Subject: Tracked patrol robot for stations and yards

We run passenger stations and stabling yards and want a tracked robot that patrols them by itself, day and night. It should show our control room what it sees, in daylight and by body heat. We need 100 a year. We will operate them ourselves, and our own fitters pay for every bad detail. One fitter should be able to change a track or the battery on site within an hour.

It must pass our 900 mm gates and be no longer than 1.2 m. With the cameras in any position it must stay under 1.3 m, and it may weigh no more than 160 kg, for the van's tail lift. It climbs 100 mm kerbs and 15 degree ramps at up to 1 m/s. Loose ballast needs 60 N m continuously at each track's drive. It works two hours on a charge, in rain and washing spray (IP55).

The cameras must look from at least 0.9 m up, follow a person round and round without unwinding, see straight up and straight down, and make a half turn within 2 s.

It charges at our existing docks: 48 V, 30 A, in two hours at most. The dock has a nose 400 mm wide and 70 mm high, 80 mm out from its post. Two sprung fingers press down from it, 210 mm apart, 260 mm above the floor and 50 mm out from the post.

The public will be rough. Expect a 300 N shove at camera height and an 80 kg person sitting on the covers. Anyone must be able to stop it by hand, and it must stop when it touches somebody. A dead robot must be movable off a crossing by our staff.

Our aim is EUR 45,000 each, with at most EUR 40,000 for all forming tools. You build special machines in small series, and we understand that two fitters would do all the assembly.

The designer's answer:

**1. What kerbs, ramps and crowds ask for**

I size at the 160 kg limit, or 1,570 N.
- Ramp: with 10% rolling drag, 1,570 × (0.26 + 0.10) = 565 N. At the sprocket's 64 mm pitch radius that is 18 N m a side.
- Turning on the spot on dry paving: 0.8 × 1,570 × 0.645 / 4 / 0.58 = 350 N per track, or 22 N m.
- Shock: half the weight, three times over, is 2.4 kN on one side's wheels.
- Shove: 300 N at 1.04 m is 212 N m at the deck.

The 60 N m for ballast therefore sets the drive.

**2. Two drives between two tracks**

A motor with its brake is 230 mm long. Two end to end take 460 mm. The hull is 385 mm wide inside, and would be about 472 mm even if the robot filled the gate, which leaves no room for gearboxes. A size-50 worm gearbox turns each motor lengthwise instead. It costs about 17% in losses: 7.2 N m × 10 × 0.83 = 60 N m at 150 rpm. Eight 50 mm pitches per turn give 1 m/s.

A 10:1 worm can be driven backward, so each motor has a spring-applied brake. Its 8 N m makes 80 N m at the sprocket, where the ramp asks for 13.

At the 150 N m peak the belt pulls 2.36 kN, 79 mm outside the shaft's outer bearing. The 25 mm shaft then sees 121 MPa in bending and 49 MPa in torsion, before belt tension. C45 yields at 305 MPa or more, but belt tension, the shaft's notches and fatigue are still to be worked out.

**3. Keeping the cameras steady over stones**

Rigid wheels are cheapest. But a 15 mm stone under one track would tilt the robot 1.5 degrees and swing the cameras 27 mm. I therefore hang four road wheels a side on two rocking bogies, which halve the lift. The bogies hang on two bell cranks with one coil-over between them; a spring for each crank would add a second damper per side, and anchors on the hull.

The front wheel sits on its own sprung fork. It stands 10 mm under the sprocket, so a polyurethane buffer ends its rise after 3.4 degrees, about 8 mm.

The belt rises at 58 degrees between front wheel and sprocket. At 100 mm height it stands about 7 mm ahead of the hull's sloped nose, so a kerb meets rubber first.

**4. A belt that stays tight and comes off on site**

A fixed idler would need frequent adjusting, so a sprung trailing arm tensions the belt, with an estimated 400 N. Rated drive pull is 60 / 0.064 = 940 N and would overcome that spring. After at most 4 degrees the arm's nose therefore settles on a buffer, and the belt loosens by only some 6 mm; whether it skips at peak pull is to be tested.

Draw bolts run the idler 32 mm in, which gives 60 mm of slack. The sprocket's outer half and the front wheel's outer disc come off, so the endless belt goes on from the side.

All wheels use one bearing size, 6202, and all six dampers have the same length and stroke.

**5. One dry box, with a roof over it**

A frame with panels would need a seal at every joint. A folded and welded 5052 tub needs one deck gasket and one hatch gasket. Power parts and battery lie inside it; sealed computers and converters sit above. Two fans draw air through filter hoods. The shells needn't seal; they shed rain and carry sensors.

The covers slide 12 mm off their studs after one screw each. The rear one, raised 9 mm over their heads, goes another 40 mm back, clear of the stop button behind the mast, before it comes off. The battery hatch lifts out through the rear shell's opening with the computers on it, drawn 10 mm back to pass that button.

**6. Body panels within the tool budget**

Injection tools for metre-long panels don't fit EUR 40,000, and hand-laid glass fibre would take labour that two fitters don't have. ASA thermoformed over simple moulds suits 100 a year. It asks for drafted faces, 6 mm edges, and recesses made separately and bonded in.

**7. The camera's stand and head**

A 60 × 3 mm square post would bend 1.4 mm under the shove. The 158.75 mm square tube, before its openings, bends under 0.1 mm, and it also houses the loom and stop buttons. Two box beams carry its foot under the 3 mm deck.

Pan and tilt each have a stepper and a 50:1 worm, which hold without power. A slip ring allows endless pan. At 120 degrees/s the motor still gives about 0.9 N m. Taking 6 kg at 0.1 m, 0.06 kg m² reaches speed in 0.25 s with 0.5 N m. Both worm wheels slip at 5 N m, so a hand that turns the cameras doesn't strip the gears.

**8. Stopping, and moving a dead robot**

Four stop buttons and two contact strips open two relay chains, which cut torque, open the contactor and drop the brakes. If the brakes take 50 ms, the robot runs 50 mm at full speed, but a strip is only 12 mm deep. Lidar and sonars must first slow it to 0.15 m/s. Even then it runs 8 mm before braking; if the strip's give after switching doesn't cover that, a deeper one must be fitted.

A key-locked handle on the nose lifts both brakes by cable, and eye bolts at both ends take a rope.

**9. Cables**

Battery and controller are joined in 25 mm². Dock current runs in 6 mm² throughout. Motor cables stay inside the hull, most signal cables run above the deck, and the head's loom climbs inside the mast. Each camera lead makes a loose turn round the tilt shaft.

**Making**
- Hull, deck and hatch: laser-cut sheet, with the hull bent and welded.
- Levers and bogie plates: laser-cut plate, with seats bored afterwards.
- Pins, hubs, wheels and shafts: turned; pins in 42CrMo4 where they bend.
- Shells, lids, collars and charging bay: thermoformed ASA, routed.
- Head body and base: milled 6061.
- Bought: belts, motors, gearboxes, brakes, dampers, bearings, sensors and electronics.

**Assembly**
1. Weld and coat the hull; fit inner plates, pins and posts, each pin screwed from inside.
2. Fit the power parts, then gearboxes, motors and drive shafts.
3. Hang arms, cranks, forks and rollers; work the belts on; add outer discs, side plates and trailing arms.
4. Close the deck with the mast on it, lower the battery in and shut the hatch.
5. Fit shells, plug in their leads, then fit covers, bumpers, lidar and camera head.

**Check**
- Width 813 of 900 mm and length 1,007 of 1,200 mm: met.
- Height: met, 1,102 mm level and about 1,155 mm at the worst tilt, of 1,300 mm.
- Mass: the budget is 120 kg, but the pieces add up to an estimated 138 kg. Under 160 kg; to be weighed.
- 1 m/s: met, 150 rpm × 0.4 m. 60 N m: not shown, as the gearbox's estimated 83% leaves nothing to spare. Its losses and motor heating are to be tested; if they cost too much, a stronger motor must go in.
- 15 degree ramp: met on torque (18 of 60 N m) and brakes (13 of 80 N m). 100 mm kerb: geometry fits; grip to be tested.
- Two hours: about 200 W for electronics and brakes plus 220 W for level driving, from 1,920 Wh, gives over four hours. At 60 N m and full speed, as on loose ballast, the pack lasts only some 40 minutes, so two hours are missed there. To be tested on real routes. Two hours there take three packs, which means 138 + 28 = 166 kg and 120 Ah / 30 A = 4 h at the dock, both over your limits, so we ask: how much of each patrol is loose ballast?
- Charging: 40 Ah / 30 A = 1.3 h plus the final taper; to be tested.
- IP55: to be tested.
- Camera height 1,038 mm (at least 900), endless pan, 90 degrees up and down: met, though straight down the cameras mostly see the robot itself. Half turn: about 1.8 s by calculation; to be tested.
- Patrol by itself, with pictures by day and body heat: lidar, both cameras and a 4G router are in the model; driving software and radio cover are to be worked out.
- Dock: contacts 210 mm apart and about 260 mm high: met. With the fingers on the contacts' middle, the rear strip stands only about 4 mm from the dock's post, so docking without tripping it is to be tested; if it trips, the bumper must move in.
- 300 N shove: beams at 53 MPa and spindle at 22 MPa; whole head to be tested. Sideways on the level it can't tip the robot: 300 × 1.04 = 312 N m against 138 × 9.81 × 0.365 = 494 N m. Tipping lengthways and on ramps is to be worked out.
- 80 kg sitter: the rear cover isn't shown to hold. Its lid is thinner than the front one; its dimpling load is to be worked out, and the lid thickened if need be. A front lid of 3 mm is estimated to dimple, elastically, from 720 N of hard load, less than the sitter's 785 N. It is therefore 4 mm thick, which carries at least 720 × (4/3)² = 1,280 N when cool. To be tested, also in summer heat.
- Stop by hand: with buttons only on the mast's front and left, people to its right or behind it would have to reach round it. Each of its four sides therefore has one; reach is to be tested. Stop on touch: missed at full speed, since the strips can guard only at a creep, and missed at the sides, which have none. Safety-rated outdoor scanners at both ends must slow it to that creep before it reaches anyone, or else cut the torque; their range, cost and place behind the strips are to be worked out. They don't see its sides, so the motor controller lets the tracks differ by 0.13 m/s at most. In a turn its ends, 0.65 m out, then swing at 0.13 / 0.58 × 0.65 = 0.15 m/s, no faster than that creep. That limit is an ordinary setting, which a fault could break; what then cuts the torque is to be worked out. A front strip of 600 mm would be narrower than the tracks, which measure 730 mm across, so it is 796 mm long like the rear one. All the tracks' grip, 0.8 × 1,570 = 1,260 N, on its end puts about 190 MPa into the bumper's tube, under 6061-T6's yield of 240 MPa. Both sides need strips: 813 + 2 × 12 = 837 mm, still inside the gates. What carries them past the moving tracks and arms, and their wiring, are to be worked out.
- Moving a dead robot: brakes lift without power; towing force to be tested.
- One-hour track or battery change: to be tested. The battery's four screws are reached from under the hull.
- 100 a year: about one robot a week for each fitter; assembly hours are to be worked out.
- Price and tools: not costed; quotes are needed before release. Thermoforming, bought gearboxes, shared dampers and common bearings serve them.
- Still open: the front wheel has little upward travel and the cranks end on bare steel posts, so the shock on these stops is to be worked out, and softer ones fitted where it is too hard. Also, a robot stopped against something must be freed by hand. So that nobody stays pinned, the safety board must let it creep off a pressed strip the way it came, and no other way, with all other stops live; the circuit is to be worked out.

The model that follows has no scanners, side strips, backing-off circuit or guard on the turning speed yet. They hold up its release, since people could be hurt without them.

design.py (build123d, millimetres) builds the pieces and their assembly, and ends with product, the parts list, where each made piece names the folder of its shop programs. Its other words: bodies: what moves as one, the first standing still; joins: how the copies of a body hold; joints: a tree, each at 0 in the pose drawn; stops: copies that meet at the end of a range; loops: pins that close a linkage; couples: gears, screws, belts and cables; springs: their two ends; cables: drawn only; order: each copy with the way it comes from, and how far; show: about six seconds of the product at work; bends: pressed aside as the other moves; yearly: how many are made in a year; spec: the ratings, loads, sizes and flows of such a product; drives: what moves each axis; tools: tool points with their payload. Part 1 of 6:

FILE: design.py
"""Tracked security patrol robot. X is forward, Y left, Z up."""

import functools
import math
from collections import defaultdict, namedtuple

from build123d import *


# ---------------------------------------------------------------- stock and standard sizes
PITCH = {3: 0.5, 4: 0.7, 5: 0.8, 6: 1, 8: 1.25, 10: 1.5}  # ISO metric coarse
TAP_DRILL = {3: 2.5, 4: 3.3, 5: 4.2, 6: 5, 8: 6.8, 10: 8.5}
CLEAR = {3: 3.4, 4: 4.5, 5: 5.5, 6: 6.6, 8: 9, 10: 11}
CLINCH_HOLE = {3: 4.2, 4: 5.4, 5: 6.4, 6: 8.7}
SINK = 2.24  # ISO 10642 head over thread
EDGE = 0.5  # lead-in on turned corners
PRESS, DOWEL_PRESS = 0.08, 0.03  # interference between two made pieces; how far under size a dowel's hole is reamed
LIGHT_PRESS = 0.05  # interference round a hub with a bearing in it
TIGHT, SLIDE = 0.01, 0.01  # a journal's oversize where a bearing is pressed on, and its play where one is clamped
RUN = 0.05  # play of a shaft in a bush
FLOAT = 0.2  # end play
SEAT = 0.02  # interference of a bearing's outer ring in aluminium
BOND, FORMED = 0.15, 0.06  # glue line between formed pieces; room for the free side of a formed wall
Bearing = namedtuple("Bearing", "name bore outside width race")
WHEEL_BEARING = Bearing("6202", 15, 35, 11, 21.4)  # 2RS, clearance C3: both its rings are pressed
DRIVE_BEARING = Bearing("6205", 25, 52, 15, 33.6)
HEAD_BEARING = Bearing("6805", 25, 37, 7, 28.8)
WORM_BEARING = Bearing("688", 8, 16, 5, 10.6)
Bush = namedtuple("Bush", "bore outside length flange_d flange")  # sintered bronze, ISO 2795
BUSH, BOGIE_BUSH = Bush(20, 26, 20, 32, 3), Bush(16, 22, 16, 28, 3)
Key = namedtuple("Key", "width height length seat way")  # DIN 6885, with its depth in shaft and hub
SHAFT_KEY, HEAD_KEY = Key(8, 7, 50, 4, 3.3), Key(4, 4, 14, 2.5, 1.8)
CLIP_GROOVE, CLIP_T, CLIP_NOSE = 6, 0.7, 3  # DIN 6799
CIRCLIP_T, CIRCLIP_SLOT = 1.2, 1.3
Circlip = namedtuple("Circlip", "groove lug back gap thickness slot", defaults=(CIRCLIP_T, CIRCLIP_SLOT))  # DIN 471
CIRCLIPS = {20: Circlip(19, 4, 2.6, 3.6), 25: Circlip(23.9, 4.4, 3, 4.2), 32: Circlip(30.3, 5.2, 3.6, 5, 1.5, 1.6)}
BOX_TUBE, BOX_WALL = 25.4, 2  # front bumper and deck beams
FOAM, RUBBER = 1.5, 1.25  # a gasket's free thickness over its gap: squeezed 33% and 20%

# ---------------------------------------------------------------- shell
SKIN, SKIN_R, DRAFT = 3, 6, 2.5  # formed wall, outer edge radius, draft of upright faces
LID_SKIN = {"rear": SKIN, "front": 4}  # at 3 the front lid would dimple under a sitter
LEDGE_Z, WAIST_Y = 466, 315
SEAM_X, SEAM_GAP = -78, 2  # upright seam between the two halves
TAIL_X, TAIL_KNEE_Z, TAIL_LEAN, SKIRT_Z = -517, 371, 32, 186
REAR_FENDER_Y, REAR_FENDER_Z, FENDER_FALL, REAR_FENDER_LEAN = 388, 457, 7, 4
REAR_FENDER_FRONT = [(-209, WAIST_Y, LEDGE_Z), (-241, REAR_FENDER_Y, REAR_FENDER_Z), (-171, 397, 320)]
REAR_FENDER_HEM = [(-505, 405.6, 205), (-262, 397.2, 325), (-262, 398.6, 265)]  # the band along the arch: upright, not tucked in
DOCK_BLOCK_W, DOCK_BLOCK_Z, DOCK_CAMERA_Z = 82, (375, 424), 396
BAY_W, BAY_H, BAY_Z, BAY_BACK_X, BAY_R, BAY_FLANGE, BAY_TAPER = 470, 98, 307, -450, 8, 9, 3
CONTACT_Y, CONTACT_X, CONTACT_L, CONTACT_W, CONTACT_T, CONTACT_HOLES = 105, -503, 76, 18, 1.9, 52
TAB_W, TAB_NECK, TAB_L, TAB_HOLE_Z, TAB_WAY_D = 12, 2, 18, -12, 14  # each contact's tab, which goes down through the bay's floor
REAR_ARCH = [(-560, SKIRT_Z), (-452, SKIRT_Z), (-127, 343), (-20, 343)]  # lower edge, seen from the side
NOSE_KINK_X, BONNET_FALL, NOSE_X, NOSE_Z, NOSE_LEAN = 165, 3.6, 398, 451, 8
FRONT_FENDER_Y, FRONT_FENDER_KNEE_Z, FRONT_FENDER_LEAN = 375, 356, 21
FRONT_FENDER_BACK = [(166, 317, LEDGE_Z), (69, 321, 317), (93, 376, 321)]
NOSE_BROW = [(306, 341, 456), (NOSE_X, 272, NOSE_Z), (388, 318, 372)]  # upper corner facet
NOSE_CHEEK = [(313, FRONT_FENDER_Y, FRONT_FENDER_KNEE_Z), (390, 320, 345), (315, 377, 305)]  # lower corner facet
ARCH_R = 30
FRONT_ARCH = [(-120, 347), (75, 319), (312, 305), (384, 339), (460, 339)]
OPENING_Y, OPENING_R, OPENING_X = 220, 20, {"rear": (-425, -105), "front": (-120, 270)}  # under the lids
LID_Y, LID_RIM_Z, LID_NOSE_X, LID_NOSE_R, LID_TAIL_X = 272, 524, 492, 160, -458  # the nose is measured from the seam
COLLAR_FLARE, COLLAR_NOSE_FLARE = 11, 48  # degrees
REAR_CROWN = [(-490, 51, 900), (-380, 59, 750), (-230, 68, 630), (-78, 71, 600), (-40, 71, 600)]  # x, height over the rim, radius across
FRONT_CROWN = [(-40, 69, 600), (0, 71, 600), (160, 75, 570), (290, 66, 640), (400, 48, 860), (520, 16, 1500)]
COVER_STUD_X, COVER_STUD_Y, COVER_SLIDE = {"rear": (-430, -170), "front": (10, 140)}, 238, 12  # keyholes in the collars
STUD_HEAD, STUD_SHOULDER, STUD_THREAD = (13, 3), (8, 4), 9  # the shoulder takes a collar's floor at its full sheet thickness
LUG_W, LUG_T, LUG_RISE, LUG_END = 30, 6, 16, 15  # on each collar's left side
RIB_X, RIB_T, RIB_DROP, RIB_R = {"Seam rib": -112, "Middle rib": -295}, 5, 12, 35  # under the rear lid; how far their lower edge lies under its rim
PROP_Y, PROP_D = 240, 12.7  # from the deck to the ledge, under each rear rib's feet
WING_RIB_X, FRONT_RIB_X, RIB_KNEE_Z = -50, 95, 500  # under the front lid, beside the mast and ahead of it; where their arch begins
CLEAT_W, CLEAT_L, CLEAT_Y, CLEAT_Z, CLEAT_GAP, CLEAT_WELD = 30, 20, 55, 540, 1.5, 6  # on the mast, under those ribs, with room for their welds
ANTENNA_X, ANTENNA_Y, PEDESTAL_D, PEDESTAL_TOP, PEDESTAL_WALL, PEDESTAL_ROOF = -318, 338, 102, 543, 4, 4
ANTENNA_WAY_D, ANTENNA_WAY_Y = 56, 348  # under each pedestal, for the cable and a socket spanner
TONGUE_Y, TONGUE_W, TONGUE_T, TONGUE_LAP, TONGUE_PLAY = 255, 30, 5, 26, 0.5  # hooks the front half under the rear
ANTENNA_D, ANTENNA_H, ANTENNA_STUD, ANTENNA_PLUG = 128, 28, 15.875, (0, 28)  # 5/8-11
ANTENNA_SEAM = (8, 9.5)  # between its base and its dome
SONAR_D, SONAR_PITCH = 20, 24
REAR_FLANK_SONAR, FRONT_FLANK_SONAR, TAIL_SONAR, NOSE_SONAR = (-319, 408), (226, 378), (287, 348), (228, 418)
TAIL_LAMP, TAIL_LAMP_AT, HEAD_LAMP, HEAD_LAMP_AT = (54, 104, 3), (360, 308), (46, 44, 12), (352, 422)
SPEAKER_Y, SPEAKER_Z, MICROPHONE_Y, SWITCH_WAY_D = 72, 405, 120, 56
EYE_BEZEL, EYE_BODY = (43, 34, 2), (36, 27, 22)  # small fixed cameras
LEDGE_POST_X, LEDGE_POST_Y, LEDGE_POST_D = (-125, -40), 287, 19
BAY_SCREW_Z, STAY_T, STAY_END, STAY_WEB, STAY_SCREW_Z = 300, 12.7, 16, 22, (206, 254, 302)
NOSE_BRACKET_Y, NOSE_BRACKET_W, NOSE_BRACKET_FOOT, NOSE_BRACKET_H, NOSE_BRACKET_T = 160, 50, 50, 72, 3.04
NOSE_SCREW_Z = (362, 394)
REAR_BUMPER_X, REAR_BUMPER_Z, REAR_BUMPER_L, REAR_BUMPER_T, STAY_Y = -526, 218, 796, 12.7, 172
FRONT_BUMPER_X, FRONT_BUMPER_L, FRONT_BUMPER_BOLT_Y, EDGE_DEPTH = 418, REAR_BUMPER_L, 200, 12

# ---------------------------------------------------------------- hull and deck
HULL_T, HULL_R, HULL_FLANGE = 3.42, 4.5, 32
HULL_TAIL_X, HULL_NOSE_X, FLOOR_Z, RIM_Z, WELD_LAND = -400, 385, 95, 330, 6
GLACIS_X, GLACIS = 348, 58  # the nose rises behind the tread, so that a kerb meets the tracks first
EYE_BOLT_Y, EYE_BOLT_Z, RELEASE_Z = 160, {"tail": 130, "nose": 290}, 285
INNER_T, INNER_Y = 7.94, 204  # inner side plate and its outer face
HULL_Y = INNER_Y - INNER_T
HULL_IN = HULL_Y - HULL_T
GASKET_T, DECK_T, DECK_Y, DECK_X = 1.6, 3.04, 300, (-428, 444)  # an M6 washer at each screw sets the gasket's gap
DECK_Z = RIM_Z + GASKET_T + DECK_T
SIDE_SCREWS = [(x, s * 216) for x in range(-374, 367, 148) for s in (-1, 1)]
TAIL_SCREWS, BOW_SCREWS = [[(x, s * 80) for s in (-1, 1)] for x in (HULL_TAIL_X - 18, HULL_NOSE_X + 18)]
DECK_SCREWS = SIDE_SCREWS + TAIL_SCREWS + BOW_SCREWS
HATCH_X, HATCH_SIZE, HATCH_LAND = -254, (254, 352), 20  # the opening over battery and fuses
DECK_BEAM_L, DECK_BEAM_END = 376, 174
GROMMET_HOLE, GROMMETS = 40, {"rear": (-45, -150), "mast": (-30, -30), "front": (190, 0)}
GROMMET_WAYS = {"rear": {"CAN": (4, 0, 9), "charge": (11, -7, 0), "computer": (4, 8, 0), "rear edge": (3, 0, -9)},  # each cable's diameter and place
                "mast": {"front stop": (5, 6, 0), "side stop": (5, -6, 0)},
                "front": {"converters": (7, -7, 0), "supply": (5, 0, -9), "fans": (4, 8, 0), "front edge": (3, 0, 9)}}
FAN_AT, FAN_SIZE, FAN_H, FAN_PITCH, FAN_WAY_D = (320, 52), 92, 25, 82.5, 88
INLET_AT, HOOD_SIZE, HOOD_H, HOOD_FLANGE = (-325, 60), 100, 15, 4  # air comes in behind the battery and leaves over the gearboxes
TRAY_X, TRAY_SIZE, TRAY_T, MOUNT_D, MOUNT_H, MOUNT_PITCH = -240, (216, 352), 3.04, 20, 20, (190, 326)
SOCKET, POWER_SOCKET, SOCKET_IN, UNIT_THREAD = (13, 8), (18, 28), 11, 8  # across and long; a power socket with its plug
Unit = namedtuple("Unit", "size pitch screw sockets fins socket inline", defaults=(0, SOCKET, False))  # a boxed unit, the tapped holes in its base, the sockets on its top or ends
COMPUTER, RECEIVER = Unit((150, 120, 50), (120, 90), 4, 8, 10), Unit((110, 74, 32), (90, 54), 4, 3)
ROUTER, CONVERTER, IMU = Unit((130, 70, 30), (110, 50), 4, 8), Unit((110, 74, 32), (90, 54), 4, 6, 6), Unit((44, 44, 22), (30, 30), 4, 1)
CONTROLLER, CONTACTOR = Unit((200, 124, 45), (170, 94), 5, 9, 8, POWER_SOCKET), Unit((84, 56, 60), (64, 36), 5, 3, 0, POWER_SOCKET)
FUSE, RESISTOR = Unit((100, 44, 40), (76, 24), 5, 2, 0, POWER_SOCKET, True), Unit((70, 30, 18), (54, 16), 5, 2, 0, SOCKET, True)
FUSE_BLOCK, HEAD_FUSE, CHARGE_BOX = Unit((56, 64, 32), (36, 44), 5, 3), Unit((44, 28, 20), (30, 14), 4, 2), Unit((64, 30, 22), (48, 16), 4, 3)
COMPUTERS_AT, RECEIVER_AT = [(0, -115), (0, 15)], (0, 135)  # on the tray
ROUTER_AT, IMU_AT, CONVERTERS_AT, HEAD_FUSE_AT, CHARGE_BOX_AT = (5, 152), (145, 70), [(212, -130), (212, 130)], (145, -40), (-250, -255)  # on the deck
CONTROLLER_AT, CONTACTOR_AT, RESISTOR_AT, SAFETY_AT = (-62, 12), (-84, 150), (20, 160), (-56, -137)  # on the hull's floor
FUSE_AT, FUSE_BLOCK_AT, SWITCH_AT = (-20, 135), (110, 275), (-125, 297)  # on the hull's tail: y, z
BATTERY, BATTERY_X, BATTERY_PITCH, BATTERY_HANDLE, BATTERY_PIN = (155, 344, 185), -208, (115, 300), (110, 36, 10), (6, 16)
SAFETY_BOARD, SAFETY_PITCH, BOARD_T, STANDOFF_H, TALL_STANDOFF_H = (90, 140), (80, 130), 1.6, 8, 16
SAFETY_PLUGS = {"supply": (-30, -53), "contactor": (-30, -29), "right brake": (-30, -13), "left brake": (-30, 3), "torque off": (-30, 14), "computer": (-30, 34),
                "front stop": (10, -59), "side stop": (-18, 60), "rear edge": (4, 60), "front edge": (22, 60), "right release": (4, 49), "left release": (22, 49)}

# ---------------------------------------------------------------- running gear: places are x, z
TRACK_Y, TRACK_W, BELT_T, TREAD_H, CORD, LUGS = 290, 150, 7, 6, 2.7, 38
LUG_BASE, LUG_TIP, LUG_H, LUG_Y = 20, 10, 14, (42, 55)
GROUND = BELT_T + TREAD_H
WHEEL_R, SPROCKET_R, ROLLER_R, ROAD_R = 55, 61, 45, 35
FRONT_WHEEL, SPROCKET, ROLLER = (261, GROUND + WHEEL_R), (323, 178), (-64, 248)
ARM_X, ARM_L, ARM_DROP, ARM_R, ARM_T, ARM_FACE_Y = -229, 175, 28, 52, 25.4, 398
DISC_Y, DISC_W, DISC_RIM, DISC_RECESS, DISC_BOSS_D, DISC_BOSS = 73, 16, 5, 5, 44, 10  # DISC_Y: outer face from the track's middle
SPOKE_HOLES, SPOKE_HOLE_D, SPOKE_R = 6, 20, 36
WHEEL_TUBE_D, FRONT_BOSS_D, SPROCKET_BOSS_D = 50.7, 32, 42
TEETH, TOOTH_W, TOOTH_GAP, TOOTH_ROOT_R, TOOTH_TIP_R, SPROCKET_RECESS, SPROCKET_SPOKE_R = 8, 16, 21, 45, 4, 7, 32
CAP_D, CAP_T = 31.7, 4
SIDE_Y, SIDE_T = 367, 4.76
SIDE_PLATE = [(-193, 205), (-184, 217), (-137, 235), (-112, 244), (-20, 247), (208, 229), (205, 158), (184, 137), (174, 106), (60, 103),
              (55, 87), (35, 87), (28, 96), (-120, 91), (-160, 91), (-166, 85), (-187, 85), (-200, 110)]
SIDE_GAP, SIDE_SCREW = 5, (-163, 131)  # round the roller and the arm; the small screw between the rear tie posts
INNER_PLATE = [(-258, 125), (-190, 78), (70, 78), (100, 95), (335, 95), (382, 160), (382, 235), (110, 235), (75, 268), (-88, 272), (-125, 225), (-258, 200)]
INNER_BOLTS = [(-235, 188), (-120, 118), (-110, 208), (115, 212), (5, 135), (215, 125), (235, 212)]
INNER_WINDOWS = [((75, 165), 60), ((-5, 205), 60), ((205, 170), 64), ((-120, 163), 44)]
SPIGOT_D, SPIGOT_L, SPIGOT_FLAT, FOOT_D, FOOT_T, SHANK_D = 22, 7.5, 9.5, 38, 6, 26  # how a pin stands in the inner plate
FORK_PIVOT, FORK_BOSS_D, FORK_BOSS_CIRCLE, FORK_BOSS_BORE = (132, 131), 38, 26, 20
CRANK_PIVOT, CRANK_SPIGOT_D = (-55, 130), 16
TIE_POSTS, TIE_POST_D, TIE_FLATS = {"arm": (-164, 169), "rear": (-175, 98), "front": (45, 98)}, 15.8, (13, 10)  # they are the bump stops too
BUFFER, BUFFER_SQUEEZE = (32, 15, 20), 3.8  # the polyurethane bushes on which fork and arm end their travel
POST_L = SIDE_Y - INNER_Y
PLATE_T, PLATE_GAP, HUB_D, HUB_SPIGOT_D = 6.35, 62, 38, 33  # fork and bogies
FORK_EYE, FORK_ANCHOR, FORK_R, FORK_END_R, FORK_TAIL, HEEL_BAR_D = (185, 232), (52, 238), 24, 29, (80, 11.5), 19
FORK_BUMP = 3.4  # the leading wheel then stands close under the sprocket
CRANK_T, CRANK_Y, CRANK_REACH, CRANK_LEVER, CRANK_R = 12.7, 42.5, 100, (71.5, 47), (26, 18, 14)  # radii of boss, root and tip
CRANK_KNEE, CRANK_NOSE = (86, -71), (101, -70)  # the front crank meets its tie post ahead of the knee, the rear one with the nose
CRANK_HUB_D, CRANK_SEAT_D, CRANK_HUB_L, EYE_FOOT_D, EYE_SPIGOT_D, LEVER_R = 41.2, 36, 52, 20, 12, 12
BOGIE_SPAN, BOGIE_RISE, BOGIE_R, BOGIE_COLLAR_D, BOGIE_STOP, BOGIE_STOP_D, BOGIE_DOWEL = 100, 8, (15, 13, 6), 25, (25, -4), 15, (6, 24)  # radii over pivot, axles and belly
SHOE, SHOE_GAP, SHOE_LEAD_IN, SHOE_COUNTERBORE = (56, 80, 15), 2, 3, (8, 9)  # backs the belt between a bogie's wheels and between the rows of lugs
SHOE_SEAT_L, SHOE_WEB, SHOE_R, SHOE_TAPER = 32, 25, 7, (8, 4)  # its seat on the plates; the web between its two rails; length and depth of the rails' lead-ins
ROAD_W, TYRE_T, IDLER_W, WHEEL_BORE, AXLE_WAIST_D = 56, 6, 76, 30, 19
IDLER_WEB, IDLER_HOLLOW, IDLER_END_D, IDLER_END = 8, (45, 100), 12, (4, 19.5)
ARM_FOOT, ARM_LEVER, ARM_LEVER_ANGLE, ARM_WALL, ARM_FLOOR, ARM_RIB, ARM_NOSE, ARM_GIVE, ARM_EAR_R = 3, 47, -44, 4, 4, 44, (66, 20, 8), 4, 24
BLOCK_AT, BLOCK_L, BLOCK_H, BLOCK_PITCH = 85, 63.5, 38.1, (50, 24)
TAKE_UP, DRAW_SEAT, DRAW_L, DRAW_WAY_D, AXLE_SOCKET = (6, 32), 24, 60, 16, 20  # track tensioner: travel out and in
DAMPER_L, DAMPER_STROKE, EYE_D, EYE_PIN, EYE_W, SPRING_D, SPRING_SEATS = 140, 15, 16, 8, 12, 28, (33, 23)
SPRING_WIRES = {"Fork spring": 4.5,  # 31 N/mm, 99 free
                "Crank spring": 4,  # 21 N/mm, 104 free
                "Arm spring": 4}  # 21 N/mm, 121 free
ARM_DAMPER_L, ARM_DAMPER_RISE, ARM_DAMPER_Y = 142, 30, 239

# ---------------------------------------------------------------- track drive
SHAFT_D, COLLAR_D, RACE_SHOULDER_D = 25, 35, 31.7
HOUSING_D, HOUSING_L, HOUSING_NOSE_D, HOUSING_NOSE, HOUSING_BORE, HOUSING_SEATS = 100, 46, 64, 27, 46, (6, 50)
PAPER_T, NIP, BEARING_FLOAT = 0.5, 1, 0.5  # the housing's gaskets; how far the shaft ends inside what it clamps; end room of the outer rings
GEARBOX_W, GEARBOX_HALF, GEARBOX_TOP, GEARBOX_CENTRES, GEARBOX_FLANGE_X, GEARBOX_RATIO = 87, 56, 84, 50, 80, 10  # size 50 worm gearbox
GEARBOX_PILOT_D, GEARBOX_PILOT, GEARBOX_CIRCLE = 70, 2.5, 85
MOTOR_FRAME, MOTOR_L, MOTOR_SHAFT_D, MOTOR_SHAFT_L, MOTOR_PILOT_D, MOTOR_PITCH, MOTOR_FLANGE = 110, 187, 19, 40, 95, 92, 12
BRAKE_D, BRAKE_L, BRAKE_CIRCLE, BRAKE_BORE, BRAKE_HUB_D, BRAKE_HUB, BRAKE_DISC = 103, 42.8, 90, 14, 30, 20, 7
BRAKE_LEVER, BRAKE_LEVER_Z, RELEASE_D, RELEASE_TRAVEL = 104, 32, 16, 12
BRAKE_SWITCH, BRAKE_SWITCH_Z, BRAKE_PLUNGER_R = (12, 28), (38, 46), 68  # the switch on each brake's hand release

# ---------------------------------------------------------------- mast and lidar
MAST_X, MAST_W, MAST_WALL, MAST_R, MAST_TOP_Z, CAP_H = 5, 158.75, 3.175, 4, 824, 34
MAST_FOOT, MAST_FOOT_T, MAST_BOLT_PITCH, MAST_PLATE_T, MAST_PLATE_HOLE, LOOM_HOLE, MAST_INLET_Z = 220, 6.35, 194, 9.53, 132, 40, 420
MAST_EYE_Z, MAST_SIDE_SCREW, MAST_BACK_SCREW = 769, (55, 705), (49, 710)
FRONT_STOP, SIDE_STOP_Z, BACK_STOP_Z, STOP_HOLE, DRAIN_W = (32, 630), 690, 650, 22.5, 6
LIDAR_D, LIDAR_H, LIDAR_X, LIDAR_Z, LIDAR_DIP, SHELF_T, LIDAR_PINS = 103, 72, 165, 795, 7, 26, 88.9
PROW_W, PROW = 76, [(0, 790), (66, 790), (66, 772), (34, 700), (0, 650)]  # wedge under the shelf, from the mast's face
PROW_PLATE, PROW_PLATE_Z, PROW_SCREW_PITCH = (140, 96, 5), 732, (116, 64)
AERIAL_AT, AERIAL_D, AERIAL_H, AERIAL_Z = (192, 140), 44, 183, 789

# ---------------------------------------------------------------- camera head
HEAD_Z = MAST_TOP_Z + CAP_H
BASE_FLANGE, BASE_FLANGE_T, BASE_W, BASE_CORNER, BASE_H, NECK_D, NECK_H, HEAD_BOLT_PITCH = 140, 6, 112, 16, 58, 92, 6, 116
BASE_POCKET_D, BASE_ROOF = 88, 14
BODY_Z, BODY_H, BODY_W, BODY_X, BODY_R, COVER_T, SEAL_T = HEAD_Z + 66, 178, 104, (-49, 66), 3, 2.28, 0.8  # BODY_X: from the pan axis
BODY_WALL, BODY_FLOOR, BODY_RIDGE, BODY_CHEEK, BODY_CHEEK_Z, BODY_RIB_W, BODY_INSIDE_R = 6, 28, (44, 42), 17, (88, 140), 24, 7
TILT_Z, TILT_POSE = 1038, 2
MODULE, WHEEL_TEETH, WORM_D, WORM_L, BACKLASH, GEAR_W, TILT_HUB = 0.8, 50, 14, 18, 0.04, 8, 14
SLIP_BORE, SLIP_D, SLIP_W, SLIP_LAND, SLIP_TORQUE, GEAR_RIM_D = 32, 33.5, 8, 1.5, 5, 37.5  # the tolerance ring on which a worm wheel slips, in N m
PAN_GEAR_Z, PAN_GEAR_BORE, SPINDLE_END, WAVE_WASHER = 53, 20, 3, (31.6, 26.4, 0.4, 1.6)
TILT_STOP_R, TILT_STOP, TILT_DOWEL, TILT_GROOVE, TILT_LOOP = 26, 95, (5, 16), (6, 4.5), 22
WORM_SHANK_D, WORM_HUB_END, WORM_SCREW_Z, WORM_JOURNAL, CARRIER_BACK, CARRIER_W, CARRIER_BASE, CARRIER_PLATE = 11.6, 21.9, 13.5, -15, 19, 20, 7, 4
STEPPER, STEPPER_L, STEPPER_PITCH, STEPPER_PILOT_D, STEPPER_SHAFT_D, STEPPER_SHAFT_L, STEPPER_AT = 42.3, 40, 31, 22, 5, 24, 25  # NEMA 17
SPINDLE_FLANGE_D, SPINDLE_FLANGE, SPINDLE_NECK_D, SPINDLE_CIRCLE, SLIP_RING_D = 54, 5, 28, 42, 12.5
TILT_BORE, TILT_CIRCLE, TILT_SOCKET, HEAD_SHOULDER_D, FORK_T = 10, 17.5, 2, 33, 1.52
TILT_END_D, HARD_COAT = 24.9, 0.05  # the seals run on hard anodised, polished tracks, over which the bearings pass freely
HOME_R, HOME_ANGLE, HOME_MARK = 14.6, 146, 2  # where the home switch looks for the hole in the worm wheel's hub
HEAD_BOARD, HEAD_BOARD_PITCH, HEAD_BOARD_Z = (66, 110), (56, 100), 99
HEAD_PLUGS = {"pan motor": (-21, -39), "slip ring": (-15, -25), "pan home": (-21, -16), "tilt motor": (-21, -7), "zoom": (-20, 5), "thermal": (-20, 33), "tilt home": (-24, 42)}
CAMERA_Y, CAMERA_W, CAMERA_H, CAMERA_R, CAMERA_X = 100, 84, 100, 30, (-92, 88)
CAMERA_WALL, CAMERA_INBOARD_WALL, CAMERA_RIB, CAMERA_BOSS, CAMERA_BOSS_D = 3.5, 6, (3, 34), (29, 37), 9
CAP_PLATE_T, CAP_PAD, BEZEL_T, WINDOW_Z, WINDOW_D, WINDOW_T = 5, (44, 56, 5), 10, 4, {"zoom": 54, "thermal": 44}, 3
SHADE_T, SHADE_X, SHADE_VISOR_X, SHADE_DROP, SHADE_SCREW_X, SHADE_WRAP = 1.52, (-102, 84), 98, -38, (-42, 51), 55
SLED_T, SLED_W, SLED_L, SLED_Z, SLED_SCREW_X, LENS_SEAT = 1.9, 40, 140, -26, (0, 40), 5
WIPER_AT, WIPER_L, WIPER_PARK, WIPER_SWEEP, WIPER_MOTOR_D, WIPER_PRESS = (-8, -36), 43, 166, 125, 12, 0.5  # the arm reaches to the blade's middle
BLADE_L, BLADE_BACK, BLADE_PIN, WIPER_CLIP, WIPER_NUB_D = 54, (3, 2.4), (1.2, -2.6), (8, 7), 1.5  # the backing's section; the pin's diameter and height


# ================================================================ modelling helpers
X, Y, Z = Vector(1, 0, 0), Vector(0, 1, 0), Vector(0, 0, 1)
ON_FLOOR = (Align.CENTER, Align.CENTER, Align.MIN)


def sin(degrees):
    return math.sin(math.radians(degrees))


def cos(degrees):
    return math.cos(math.radians(degrees))


def tan(degrees):
    return math.tan(math.radians(degrees))


def polar(radius, degrees, centre=(0, 0)):
    return centre[0] + radius * cos(degrees), centre[1] + radius * sin(degrees)


def ring(diameter, count, first=0):
    return [polar(diameter / 2, first + 360 * k / count) for k in range(count)]


def corners(pitch, centre=(0, 0)):
    return [(centre[0] + a * pitch[0] / 2, centre[1] + b * pitch[1] / 2) for a, b in ((-1, -1), (1, 1), (-1, 1), (1, -1))]


def on(at, way, across=None):
    """A place whose z points that way."""
    return Location(Plane(at, x_dir=across, z_dir=way))


# Holes are listed once; the pieces and their programs both read the lists.
Bore = namedtuple("Bore", "at along d depth blind tap thread sink ream", defaults=(False, 0, 0, 0, False))


def plain(d, at, along, depth, blind=False):
    return Bore(Vector(at), Vector(along), d, depth, blind)


def tapped(size, at, along, depth, blind=True):
    return Bore(Vector(at), Vector(along), TAP_DRILL[size], depth + 3 * PITCH[size] * blind, blind, size, depth)


def reamed(d, at, along, depth):
    return Bore(Vector(at), Vector(along), d, depth, ream=True)


def reamed_blind(d, at, along, depth):
    """The drill goes a little deeper than the reamer."""
    return [plain(d - (0.2 if d <= 13 else 0.5), at, along, depth + 1, blind=True), reamed(d, at, along, depth)]


def sunk(size, at, along, depth):
    return Bore(Vector(at), Vector(along), CLEAR[size], depth, sink=round(SINK * size, 2))


def drill(bores):
    """Cuts the holes in the part being built."""
    for d, depth, blind, tap, thread, sink in dict.fromkeys(b[2:8] for b in bores):
        with BuildPart(mode=Mode.PRIVATE) as tool:
            Cylinder(d / 2, depth, align=ON_FLOOR)
            if tap:
                Cylinder(tap / 2, thread, align=ON_FLOOR)
            if sink:
                Cone(sink / 2, d / 2, (sink - d) / 2, align=ON_FLOOR)
            if blind:
                with Locations((0, 0, depth)):
                    Cone(d / 2, 0, 0.3 * d, align=ON_FLOOR)
        with Locations(*[on(b.at, b.along) for b in bores if b[2:8] == (d, depth, blind, tap, thread, sink)]):
            add(tool.part, mode=Mode.SUBTRACT)


# A turned piece: its diameters and bores as (diameter, z at which it ends), from z = 0 up, and the holes in it.
Turned = namedtuple("Turned", "steps bores holes", defaults=((), ()))


def grooves(steps):
    """Which of the steps take a clip."""
    return [k for k in range(1, len(steps) - 1) if steps[k][1] - steps[k - 1][1] < 1.7 and steps[k][0] < min(steps[k - 1][0], steps[k + 1][0])]


def contour(steps, inside=False):
    """Radius and z along the steps, with a lead-in on every corner that stands out, but none at a clip's groove."""
    way, points, low = -1 if inside else 1, [], 0
    for k, (d, high) in enumerate(steps):
        r, edge = d / 2, min(EDGE, (high - low) / 3)
        rise = [edge + 1 if not 0 <= n < len(steps) else way * (r - steps[n][0] / 2) * (n not in grooves(steps)) for n in (k - 1, k + 1)]
        points += [(r - way * edge, low), (r, low + edge)] if d and rise[0] > edge else [(r, low)]
        points += [(r, high - edge), (r - way * edge, high)] if d and rise[1] > edge else [(r, high)]
        low = high
    return points


def circlip_groove(d, at):
    """The steps of a shaft up to and through the groove."""
    clip = CIRCLIPS[round(d)]
    return [(d, at), (clip.groove, at + clip.slot)]


def key_seat(key, d, middles, length=None, facing=X):
    """The floors of a shaft's key seats."""
    with BuildSketch(Plane(facing * (d / 2 - key.seat), x_dir=Z, z_dir=facing)) as seats:
        with Locations(*[(z, 0) for z in middles]):
            SlotOverall(length or key.length, key.width)
    return seats.sketch


def keyway(key, d, low, high):
    with Locations((0, 0, low)):
        Box(d / 2 + key.way, key.width, high - low, align=(Align.MIN, Align.CENTER, Align.MIN), mode=Mode.SUBTRACT)


def turned(shape):
    with BuildPart() as piece:
        with BuildSketch(Plane.XZ):
            Polygon(*contour(shape.steps), *contour(shape.bores or [(0, shape.steps[-1][1])], inside=True)[::-1], align=None)
        revolve(axis=Axis.Z)
        drill(shape.holes)
    return piece.part


def end_taps(length, low, high, depth=2.4):
    """A tapped hole in each end of a post, so many diameters deep."""
    return [tapped(size, (0, 0, z), way, depth * size) for size, z, way in ((low, 0, Z), (high, length, -Z)) if size]


def sleeve(outside, bore, length):
    return Turned([(outside, length)], [(bore, length)])


# A bent sheet, seen along its bends: where its underside starts, its heading there, then flat, angle, flat, angle, ... flat.
Section = namedtuple("Section", "start heading thickness radius runs")


def stations(section):
    """Point and heading of the underside at the start and after each flat and bend. The sheet lies to the left."""
    (u, v), heading = section.start, section.heading
    found = [((u, v), heading)]
    for k, run in enumerate(section.runs):
        if k % 2:
            r = section.radius + section.thickness if run > 0 else -section.radius
            u, v = polar(r, heading + run - 90, polar(r, heading + 90, (u, v)))
            heading += run
        else:
            u, v = polar(run, heading, (u, v))
        found.append(((u, v), heading))
    return found


def folded(section, plane):
    """The section's face on that plane."""
    path = stations(section)
    faces = [[polar(side, heading + 90, point) for point, heading in path] for side in (0, section.thickness)]
    with BuildSketch(plane) as sheet:
        with BuildLine():
            for points in faces:
                for k, run in enumerate(section.runs):
                    if k % 2:
                        TangentArc(points[k], points[k + 1], tangent=polar(1, path[k][1]))
                    elif run:
                        Line(points[k], points[k + 1])
            for k in (0, -1):
                Line(faces[0][k], faces[1][k])
        make_face()
    return sheet.sketch


def linked(*circles):
    """A flat lever: the outline drawn taut round circles (x, y, radius), given anticlockwise."""
    normals = taut(circles)
    with BuildSketch() as lever:
        with BuildLine():
            for k, (x, y, r) in enumerate(circles):
                a, b, (nx, ny, nr) = normals[k - 1], normals[k], circles[(k + 1) % len(circles)]
                CenterArc((x, y), r, a, (b - a) % 360)
                Line(polar(r, b, (x, y)), polar(nr, b, (nx, ny)))
        make_face()
    return lever.sketch


def taut(circles):
    """The outward direction of the tangent from each circle to the next."""
    pairs = zip(circles, [*circles[1:], circles[0]])
    return [math.degrees(math.atan2(b[1] - a[1], b[0] - a[0]) - math.acos((a[2] - b[2]) / math.dist(a[:2], b[:2]))) for a, b in pairs]


# ================================================================ shell: thermoformed ASA, trimmed on the router
def flank(y, z, lean):
    return Plane((0, y, z), z_dir=(0, cos(lean), sin(lean)))


def gable(x, z, lean, way):
    return Plane((x, 0, z), z_dir=(way * cos(lean), 0, sin(lean)))


def facet(a, b, c):
    normal = (Vector(b) - Vector(a)).cross(Vector(c) - Vector(a))
    return Plane(a, z_dir=normal if normal.Y > 0 else -normal)


LEDGE, WAIST = Plane.XY.offset(LEDGE_Z), flank(WAIST_Y, LEDGE_Z, DRAFT)
TAIL, TAIL_SLOPE = gable(TAIL_X, TAIL_KNEE_Z, DRAFT, -1), gable(TAIL_X, TAIL_KNEE_Z, TAIL_LEAN, -1)
REAR_FLANK, FENDER_TOP = flank(REAR_FENDER_Y, REAR_FENDER_Z, REAR_FENDER_LEAN), flank(REAR_FENDER_Y, REAR_FENDER_Z, 90 - FENDER_FALL)
BONNET, NOSE, BROW = gable(NOSE_KINK_X, LEDGE_Z, 90 - BONNET_FALL, 1), gable(NOSE_X, NOSE_Z, NOSE_LEAN, 1), facet(*NOSE_BROW)
FRONT_FLANK = flank(FRONT_FENDER_Y, FRONT_FENDER_KNEE_Z, FRONT_FENDER_LEAN)
RUN_OUT = 30  # the tools run on past the seam
REAR_BLOCK = [LEDGE, TAIL, TAIL_SLOPE, gable(SEAM_X + RUN_OUT, LEDGE_Z, DRAFT, 1)]
FRONT_BLOCK = [LEDGE, BONNET, NOSE, BROW, facet(*NOSE_CHEEK), gable(SEAM_X - RUN_OUT, LEDGE_Z, DRAFT, -1)]
SHELL_BLOCKS = {
    "rear": [[*REAR_BLOCK, WAIST],
             [*REAR_BLOCK, FENDER_TOP, REAR_FLANK, facet(*REAR_FENDER_FRONT), facet(*REAR_FENDER_HEM)]],
    "front": [[*FRONT_BLOCK, WAIST],
              [*FRONT_BLOCK, FRONT_FLANK, flank(FRONT_FENDER_Y, FRONT_FENDER_KNEE_Z, DRAFT), facet(*FRONT_FENDER_BACK)]],
}
ARCH = {"rear": REAR_ARCH, "front": FRONT_ARCH}
LID_FRAME = {"rear": Location((0, 0, LID_RIM_Z)), "front": Location((SEAM_X, 0, LID_RIM_Z), (0, BONNET_FALL, 0))}


def spot(plane, side=1, x=None, y=None, z=None):
    """A place on a facet, given two of its coordinates; its z points out and its x lies level. Side -1 is the mirror image."""
    given = [x, y, z]
    k, n = given.index(None), plane.z_dir
    given[k] = 0
    given[k] = (plane.origin - Vector(given)).dot(n) / tuple(n)[k]
    out = Vector(n.X, side * n.Y, n.Z)
    return on((given[0], side * given[1], given[2]), out, Z.cross(out))


SIDES = (-1, 1)
SONARS = {"rear": [p for s in SIDES for p in (spot(REAR_FLANK, s, x=REAR_FLANK_SONAR[0], z=REAR_FLANK_SONAR[1]), spot(TAIL, s, y=TAIL_SONAR[0], z=TAIL_SONAR[1]))],
          "front": [p for s in SIDES for p in (spot(FRONT_FLANK, s, x=FRONT_FLANK_SONAR[0], z=FRONT_FLANK_SONAR[1]), spot(NOSE, s, y=NOSE_SONAR[0], z=NOSE_SONAR[1]))]}
TAIL_LAMPS = [spot(TAIL, s, y=TAIL_LAMP_AT[0], z=TAIL_LAMP_AT[1]) for s in SIDES]
HEAD_LAMPS = [spot(BROW, s, x=HEAD_LAMP_AT[0], z=HEAD_LAMP_AT[1]) for s in SIDES]
SPEAKERS, MICROPHONE = [spot(NOSE, s, y=SPEAKER_Y, z=SPEAKER_Z) for s in SIDES], spot(NOSE, y=MICROPHONE_Y, z=SPEAKER_Z + 20)
NOSE_SCREWS = [spot(NOSE, s, y=NOSE_BRACKET_Y, z=z) for s in SIDES for z in NOSE_SCREW_Z]
DOCK_CAMERA, BAY = spot(TAIL, y=0, z=DOCK_CAMERA_Z), spot(TAIL, y=0, z=BAY_Z)
BAY_FRAME = BAY * Location((0, 0, -SKIN), (180, 0, 0))
LAMP_STEM_D, STAY_NOTCH_W, TAIL_WINDOW_DEEP = 10, 22, 32


def through(place, d, at=(0, 0)):
    """A hole through the skin at a place."""
    mouth = Plane(place * Location((*at, 0)))
    return plain(d, mouth.origin + mouth.z_dir, -mouth.z_dir, SKIN + 2)


def cover_studs(half):
    return [(x, s * COVER_STUD_Y) for x in COVER_STUD_X[half] for s in SIDES]


def shell_holes(half):
    holes = [through(p, SONAR_D + 0.5, (s * SONAR_PITCH / 2, 0)) for p in SONARS[half] for s in SIDES]
    holes += [through(Location((*p, LEDGE_Z)), CLEAR[6]) for p in cover_studs(half)]
    if half == "rear":
        holes += [through(p, LAMP_STEM_D + 0.4) for p in TAIL_LAMPS]
        return holes + [through(Location((LEDGE_POST_X[0], s * LEDGE_POST_Y, LEDGE_Z)), CLEAR[10]) for s in SIDES]
    holes += [through(p, LAMP_STEM_D + 0.4) for p in HEAD_LAMPS] + [through(Location((LEDGE_POST_X[1], LEDGE_POST_Y, LEDGE_Z)), CLEAR[10])]
    holes += [through(p, 6, at) for p in SPEAKERS for at in [(0, 0), *ring(26, 6)]] + [through(MICROPHONE, 4)]
    return holes + [through(p, CLEAR[5]) for p in NOSE_SCREWS]


@functools.cache
def shell_core(half):
    """The half's facets, each set in by the edge radius."""
    with BuildPart() as core:
        for facets in SHELL_BLOCKS[half]:
            with BuildPart():
                with Locations((0, 0, SKIRT_Z - RUN_OUT)):
                    Box(1400, 1000, 500, align=ON_FLOOR)
                for plane in facets:
                    (x, y, z), n = plane.offset(-SKIN_R).origin, plane.z_dir
                    for s in SIDES if n.Y > 0.01 else (1,):
                        split(bisect_by=Plane((x, s * y, z), z_dir=(n.X, s * n.Y, n.Z)), keep=Keep.BOTTOM)
    return core.part


@functools.cache
def shell_body(half, inset=0):
    with BuildPart() as body:
        add(shell_core(half))
        offset(amount=SKIN_R - inset, kind=Kind.ARC)
    return body.part


def opening(half):
    back, front = OPENING_X[half]
    with BuildSketch() as window:
        with Locations(((back + front) / 2, 0)):
            RectangleRounded(front - back, 2 * OPENING_Y, OPENING_R)
    return window.sketch


def top_windows(half):
    with BuildSketch() as windows:
        add(opening(half))
        if half == "rear":
            with Locations(*[(ANTENNA_X, s * ANTENNA_WAY_Y) for s in SIDES]):
                Circle(ANTENNA_WAY_D / 2)
    return windows.sketch


def seam(half):
    """The plane at which the half ends; it looks toward the half."""
    way = 1 if half == "front" else -1
    return Plane((SEAM_X + way * SEAM_GAP / 2, 0, 0), z_dir=way * X)


def tail_windows():
    """The bay's mouth, the docking camera and the notches for the bumper stays, seen from behind."""
    with BuildSketch() as windows:
        with Locations((0, BAY_Z)):
            RectangleRounded(BAY_W, BAY_H, BAY_R)
        with Locations((0, DOCK_CAMERA_Z)):
            RectangleRounded(EYE_BODY[0] + 4, EYE_BODY[1] + 4, 6)
        with Locations(*[(s * STAY_Y, REAR_BUMPER_Z - 20) for s in SIDES]):
            SlotCenterToCenter(40, STAY_NOTCH_W, rotation=90)
    return windows.sketch


def arch(half):
    """What is trimmed off below the half's lower edge, seen from the side."""
    (back, _), *_, (front, _) = ARCH[half]
    with BuildSketch(Plane.XZ) as below:
        Polygon((back, 0), (front, 0), *ARCH[half][::-1], align=None)
        fillet([v for v in below.vertices() if back < v.X < front], ARCH_R)
    return below.sketch


def make_shell(half):
    with BuildPart() as shell:
        add(shell_body(half))
        add(shell_body(half, SKIN), mode=Mode.SUBTRACT)
        split(bisect_by=seam(half))
        extrude(arch(half), amount=500, both=True, mode=Mode.SUBTRACT)
        with BuildSketch(LEDGE):
            add(top_windows(half))
        extrude(amount=-20, mode=Mode.SUBTRACT)
        if half == "rear":
            with BuildSketch(Plane.YZ.offset(TAIL_X)):
                add(tail_windows())
            extrude(amount=TAIL_WINDOW_DEEP, both=True, mode=Mode.SUBTRACT)
        drill(shell_holes(half))
    return shell.part


def make_rear_shell():
    return make_shell("rear")


def make_front_shell():
    return make_shell("front")


def make_seam_tongue():
    """Its origin is on the seam, at its glued face; the lead-in finds its way under the rear half."""
    with BuildPart() as tongue:
        with BuildSketch(Plane.XZ):
            Polygon((TONGUE_LAP, -TONGUE_T), (TONGUE_LAP, 0), (SEAM_GAP, 0), (SEAM_GAP, -TONGUE_PLAY), (8 - TONGUE_LAP, -TONGUE_PLAY), (-TONGUE_LAP, 2 - TONGUE_T),
                    (-TONGUE_LAP, -TONGUE_T), align=None)
        extrude(amount=TONGUE_W / 2, both=True)
    return tongue.part


def make_dock_block():
    """Holds the docking camera upright on the tail's slope; z = 0 is its face."""
    low, high = [z - DOCK_CAMERA_Z for z in DOCK_BLOCK_Z]
    with BuildPart() as block:
        with BuildSketch():
            with Locations((0, (low + high) / 2)):
                RectangleRounded(DOCK_BLOCK_W, high - low, 3)
            RectangleRounded(EYE_BODY[0] + 1, EYE_BODY[1] + 1, 4, mode=Mode.SUBTRACT)
        extrude(amount=-50)
        split(bisect_by=Plane(DOCK_CAMERA.inverse() * TAIL_SLOPE.offset(FORMED).location))
    return block.part


def lid_plan(half, z, side_in, nose_in, round_in):
    """The outline of a lid or collar at height z, set in at its sides and ends."""
    back, front = (LID_TAIL_X - RUN_OUT, SEAM_X + RUN_OUT) if half == "rear" else (-RUN_OUT, LID_NOSE_X - nose_in)
    with BuildSketch(Plane.XY.offset(z)) as plan:
        with Locations((back + side_in / 2, 0)):
            Rectangle(front - back - side_in * (1 if half == "rear" else 0.5), 2 * (LID_Y - side_in), align=(Align.MIN, Align.CENTER))
        if half == "front":
            fillet(plan.vertices().group_by(Axis.X)[-1], LID_NOSE_R - round_in)
    return plan.sketch

@functools.cache
def lid_body(half, inset=0):
    """The crown lofted through its arcs, within the lid's plan; z = 0 is the rim."""
    rows, reach, low, high = REAR_CROWN if half == "rear" else FRONT_CROWN, LID_Y + 15, -40, 90
    with BuildPart() as body:
        for k, (x, top, radius) in enumerate(rows):
            a, b = rows[max(k - 1, 0)], rows[min(k + 1, len(rows) - 1)]
            drop = inset * math.hypot(1, (b[1] - a[1]) / (b[0] - a[0]))
            edge = top - drop - (radius - inset) + math.sqrt((radius - inset) ** 2 - reach ** 2)
            with BuildSketch(Plane.YZ.offset(x)):
                with BuildLine():
                    ThreePointArc((-reach, edge), (0, top - drop), (reach, edge))
                    Polyline((reach, edge), (reach, low), (-reach, low), (-reach, edge))
                make_face()
        loft()
        loft([lid_plan(half, z, *[inset + z * tan(2 * DRAFT)] * 3) for z in (low, high)], ruled=True, mode=Mode.INTERSECT)
        crown = max(body.faces(), key=lambda f: f.center().Z)
        fillet([e for e in crown.edges() if abs(e.center().Y) > 1 or e.center().X > 0], SKIN_R - inset)
    return body.part


def mast_notch():
    """What the front lid leaves free for the mast and the seam, in the lid's plan."""
    lean, half, reach = -tan(BONNET_FALL), MAST_W / 2 + 1.5, LID_Y + 15
    (_, top, _), front = FRONT_CROWN[1], MAST_X + MAST_W / 2 + 2 - SEAM_X
    with BuildSketch() as notch:
        with Locations((front + top * lean, 0)):
            RectangleRounded(2 * front, 2 * half, MAST_R + 2, align=(Align.MAX, Align.CENTER))
        with BuildLine():
            ThreePointArc((SEAM_GAP / 2, -reach), (SEAM_GAP / 2 + top * lean, 0), (SEAM_GAP / 2, reach))
            Polyline((SEAM_GAP / 2, reach), (-2 * RUN_OUT, reach), (-2 * RUN_OUT, -reach), (SEAM_GAP / 2, -reach))
        make_face()
    return notch.sketch


def make_lid(half):
    with BuildPart() as lid:
        add(lid_body(half))
        add(lid_body(half, LID_SKIN[half]), mode=Mode.SUBTRACT)
        split(bisect_by=Plane.XY.offset(BOND))
        if half == "rear":
            split(bisect_by=seam(half))
            split(bisect_by=Plane.YZ.offset(LID_TAIL_X))
        else:
            extrude(mast_notch(), amount=100, both=True, mode=Mode.SUBTRACT)
    return lid.part


def make_rear_lid():
    return make_lid("rear")


def make_front_lid():
    return make_lid("front")


@functools.cache
def collar_body(half, inset=0):
    """The dark band between shell and lid, which flares upward; z = 0 is its rim."""
    def plan(z):
        nose = inset / cos(COLLAR_NOSE_FLARE) - z * tan(COLLAR_NOSE_FLARE)
        return lid_plan(half, z, inset / cos(COLLAR_FLARE) - z * tan(COLLAR_FLARE), nose, 1.55 * inset - 0.9 * z)

    floors = [LID_FRAME[half].inverse() * plane.offset(inset).location for plane in (LEDGE, BONNET)[:1 + (half == "front")]]
    with BuildPart() as body:
        loft([plan(-70), plan(10)], ruled=True)
        with BuildPart(mode=Mode.SUBTRACT):  # the shell beneath it
            Box(2000, 1000, 400)
            for floor in floors:
                split(bisect_by=Plane(floor), keep=Keep.BOTTOM)
        floor = [e for f in body.faces() if f.normal_at().Z < -0.99 for e in f.edges()]
        fillet([e for e in floor if abs(e.center().Y) > 1 or e.center().X > LID_NOSE_X - 100], SKIN_R - inset)
    return body.part


COVER_OFF = {"rear": -X, "front": X}


def collar_windows(half):
    """The service opening, and the keyholes in which the cover slides off its studs."""
    with BuildSketch() as windows:
        with Locations((-LID_FRAME[half].position.X, 0)):
            add(opening(half))
        for p in cover_studs(half):
            x, y, _ = (LID_FRAME[half].inverse() * Location((*p, LEDGE_Z + SKIN / 2))).position
            back = -COVER_OFF[half].X * COVER_SLIDE
            with Locations((x + back / 2, y)):
                SlotCenterToCenter(COVER_SLIDE, STUD_SHOULDER[0] + 0.6)
            with Locations((x + back, y)):
                Circle(STUD_HEAD[0] / 2 + 1)
    return windows.sketch


COLLAR_LEAN_X = SEAM_GAP / 2 + (LID_RIM_Z - LEDGE_Z) * tan(BONNET_FALL)
TAIL_PLATE_X = LID_TAIL_X + 1


def make_collar(half):
    with BuildPart() as collar:
        add(collar_body(half))
        add(collar_body(half, SKIN), mode=Mode.SUBTRACT)
        split(bisect_by=Plane.XY, keep=Keep.BOTTOM)
        split(bisect_by=seam(half) if half == "rear" else Plane.YZ.offset(COLLAR_LEAN_X))
        if half == "rear":
            split(bisect_by=Plane.YZ.offset(TAIL_PLATE_X + SKIN + BOND / 2))
        extrude(collar_windows(half), amount=70, dir=-Z, mode=Mode.SUBTRACT)
    return collar.part


def make_rear_collar():
    return make_collar("rear")


def make_front_collar():
    return make_collar("front")


def collar_side(half, x):
    """How far out the collar's side would meet the ledge."""
    return LID_Y + (LID_FRAME[half].inverse() * Location((x, 0, LEDGE_Z))).position.Z * tan(COLLAR_FLARE)


def make_cover_lug():
    """Glued to the collar's side at y = 0; its screw keeps the cover from sliding off."""
    hole, top = LEDGE_POST_Y - collar_side("rear", 0), LUG_RISE * tan(COLLAR_FLARE) + BOND
    with BuildPart() as lug:
        with BuildSketch(Plane.YZ):
            Polygon((BOND, 0), (hole + LUG_END, 0), (hole + LUG_END, LUG_T), (hole - LUG_END, LUG_T), (top + 3, LUG_RISE), (top, LUG_RISE), align=None)
        extrude(amount=LUG_W / 2, both=True)
        drill([plain(CLEAR[10] + 1, (0, hole, 0), Z, LUG_T)])
    return lug.part


def make_tail_plate():
    """Closes the rear lid and collar; y = 0 is the lid's rim."""
    (x0, top0, r0), (x1, top1, r1) = REAR_CROWN[:2]
    share, height, inner = (TAIL_PLATE_X - x0) / (x1 - x0), LID_RIM_Z - LEDGE_Z - BOND, LID_Y - SKIN_R
    top, radius = top0 + share * (top1 - top0) - SKIN - 1, r0 + share * (r1 - r0) - SKIN_R
    edge, foot = top - radius + math.sqrt(radius ** 2 - inner ** 2), LID_Y - height * tan(COLLAR_FLARE)
    with BuildPart() as plate:
        with BuildSketch():
            with BuildLine():
                Polyline((-inner, edge), (-inner, 0), (-LID_Y, 0), (-foot, -height), (foot, -height), (LID_Y, 0), (inner, 0), (inner, edge))
                ThreePointArc((inner, edge), (0, top), (-inner, edge))
            make_face()
        extrude(amount=SKIN)
    return plate.part


def rib_blank(half, x):
    """The room in a lid and its collar for an upright rib at x; y = 0 is the rim's height at the seam."""
    fall = tan(BONNET_FALL) if half == "front" else 0
    floor, rim_z, rim = LEDGE_Z + SKIN + BOND - LID_RIM_Z, (SEAM_X - x + RIB_T / 2) * fall, LID_Y - (SKIN + BOND) / cos(COLLAR_FLARE)
    side = [(rim + (z - rim_z) * tan(COLLAR_FLARE), z) for z in (floor, 90)]
    face = Plane.YZ.offset(x + RIB_T / 2 if fall else x - RIB_T / 2)  # the one over which the crown is lower
    crown = face.to_local_coords(section(Pos(Z=-LID_RIM_Z) * LID_FRAME[half] * lid_body(half, LID_SKIN[half] + BOND), face, mode=Mode.PRIVATE))
    with BuildSketch() as blank:
        Polygon(*side, *[(-y, z) for y, z in side[::-1]], align=None)
        fillet(blank.vertices().group_by(Axis.Y)[0], SKIN_R)
        with BuildSketch(mode=Mode.SUBTRACT):  # what lies over the lid's underside
            with Locations((0, rim_z - RIB_DROP)):
                Rectangle(3 * LID_Y, LID_Y, align=(Align.CENTER, Align.MIN))
            add(crown, mode=Mode.SUBTRACT)
    return blank.sketch


def make_rib(x):
    """Glued under the rear lid's crown and into its collar, on whose floor it stands."""
    blank = rib_blank("rear", x)
    with BuildPart() as rib:
        with BuildSketch():
            add(blank)
            with Locations((0, -RIB_DROP)):
                RectangleRounded(2 * OPENING_Y, 4 * RIB_R, RIB_R, align=(Align.CENTER, Align.MAX), mode=Mode.SUBTRACT)
        extrude(amount=RIB_T)
    return rib.part


def make_seam_rib():
    return make_rib(RIB_X["Seam rib"])


def make_middle_rib():
    return make_rib(RIB_X["Middle rib"])


def make_front_rib(x=FRONT_RIB_X):
    """Glued under the front lid's crown and into its collar; a load on the lid sets its arch down on the mast's cleats."""
    blank, seat = rib_blank("front", x), CLEAT_Z + CLEAT_GAP
    side = [(y, z - LID_RIM_Z) for y, z in ((OPENING_Y, LEDGE_Z), (OPENING_Y, RIB_KNEE_Z), (MAST_W / 2 + CLEAT_L, seat))]
    with BuildPart() as rib:
        with BuildSketch():
            add(blank)
            with BuildSketch(mode=Mode.SUBTRACT) as arch:
                Polygon(*side, *[(-y, z) for y, z in side[::-1]], align=None)
                fillet(arch.vertices().group_by(Axis.Y)[1], RIB_R)
                fillet(arch.vertices().group_by(Axis.Y)[-1], SKIN_R)
        extrude(amount=RIB_T)
    return rib.part


def make_wing_rib():
    """The same arch, from the collar to the mast's side."""
    whole = make_front_rib(WING_RIB_X)
    with BuildPart() as rib:
        add(whole)
        split(bisect_by=Plane.YZ.offset(MAST_W / 2 + CLEAT_WELD))
    return rib.part


def in_bay(place):
    return BAY_FRAME.inverse() * place


BAY_SCREWS = [on((BAY_BACK_X, s * STAY_Y, BAY_SCREW_Z), -X) for s in SIDES]
CONTACTS = [BAY_FRAME * Location((s * CONTACT_Y, BAY_H / 2, 0), (90 + BAY_TAPER, 0, 0)) * Location((0, CONTACT_X - TAIL_X, 0)) for s in SIDES]
CONTACT_SECTION = Section((-CONTACT_W / 2, 0), 0, CONTACT_T, CONTACT_T, [CONTACT_W + TAB_NECK, -90, TAB_L - CONTACT_T])
TAB_Y = CONTACT_W / 2 + TAB_NECK + CONTACT_T  # the tab's rear face


def bay_body(grow=0):
    """The recess for the charging dock; z runs into the robot."""
    back = Plane(in_bay(Plane.YZ.offset(BAY_BACK_X + grow).location))
    with BuildPart() as body:
        with BuildSketch():
            RectangleRounded(BAY_W + 2 * grow, BAY_H + 2 * grow, BAY_R + grow)
        extrude(amount=80, taper=BAY_TAPER)
        split(bisect_by=back, keep=Keep.BOTTOM)
        fillet(body.faces().sort_by(Axis.Z)[-1].edges(), SKIN + grow)
    return body.part


def bay_holes():
    holes = [through(in_bay(p), CLEAR[6]) for p in BAY_SCREWS] + [through(in_bay(on((BAY_BACK_X, *SWITCH_AT), -X)), SWITCH_WAY_D)]
    holes += [through(in_bay(p), TAB_WAY_D, (0, TAB_Y)) for p in CONTACTS]
    return holes + [through(in_bay(p), CLEAR[5], (s * CONTACT_HOLES / 2, 0)) for p in CONTACTS for s in SIDES]


def make_bay():
    with BuildPart() as bay:
        Box(BAY_W + 2 * BAY_FLANGE, BAY_H + 2 * BAY_FLANGE, SKIN, align=ON_FLOOR)
        add(bay_body(SKIN))
        add(bay_body(), mode=Mode.SUBTRACT)
        drill(bay_holes())
    return bay.part


def make_contact():
    """The lead is bolted to its tab, so no plastic lies in the joint that carries the current."""
    with BuildPart() as contact:
        with BuildSketch():
            RectangleRounded(CONTACT_L, CONTACT_W, 4)
            with GridLocations(CONTACT_HOLES, 0, 2, 1):
                Circle(CLEAR[5] / 2, mode=Mode.SUBTRACT)
        extrude(amount=CONTACT_T)
        extrude(folded(CONTACT_SECTION, Plane.YZ), amount=TAB_W / 2, both=True)
        drill([plain(CLEAR[5], (0, TAB_Y, TAB_HOLE_Z), Y, CONTACT_T)])
    return contact.part


def pedestal_body(wall=0, roof=0):
    with BuildPart() as body:
        with BuildSketch(Plane.XY.offset(PEDESTAL_TOP - LEDGE_Z - roof)):
            Circle(PEDESTAL_D / 2 - wall - 0.8)
        extrude(amount=LEDGE_Z - PEDESTAL_TOP - 20, taper=-1)
        fillet(body.edges().group_by(Axis.Z)[-1], 2)
    return body.part


def pedestal_ground():
    """The ledge and the fender beneath the pedestal."""
    with BuildPart() as ground:
        with Locations((0, 0, BOND)):
            Box(160, 160, 40 + BOND, align=(Align.CENTER, Align.CENTER, Align.MAX))
        split(bisect_by=flank(WAIST_Y - ANTENNA_Y, BOND, 90.4 - FENDER_FALL), keep=Keep.BOTTOM)  # the glue line opens outward
    return ground.part


PEDESTAL_HOLES = [plain(d, (*at, PEDESTAL_TOP - LEDGE_Z), -Z, PEDESTAL_ROOF) for d, at in ((16.5, (0, 0)), (16, ANTENNA_PLUG))]  # 5/8-11 stud and aerial plug
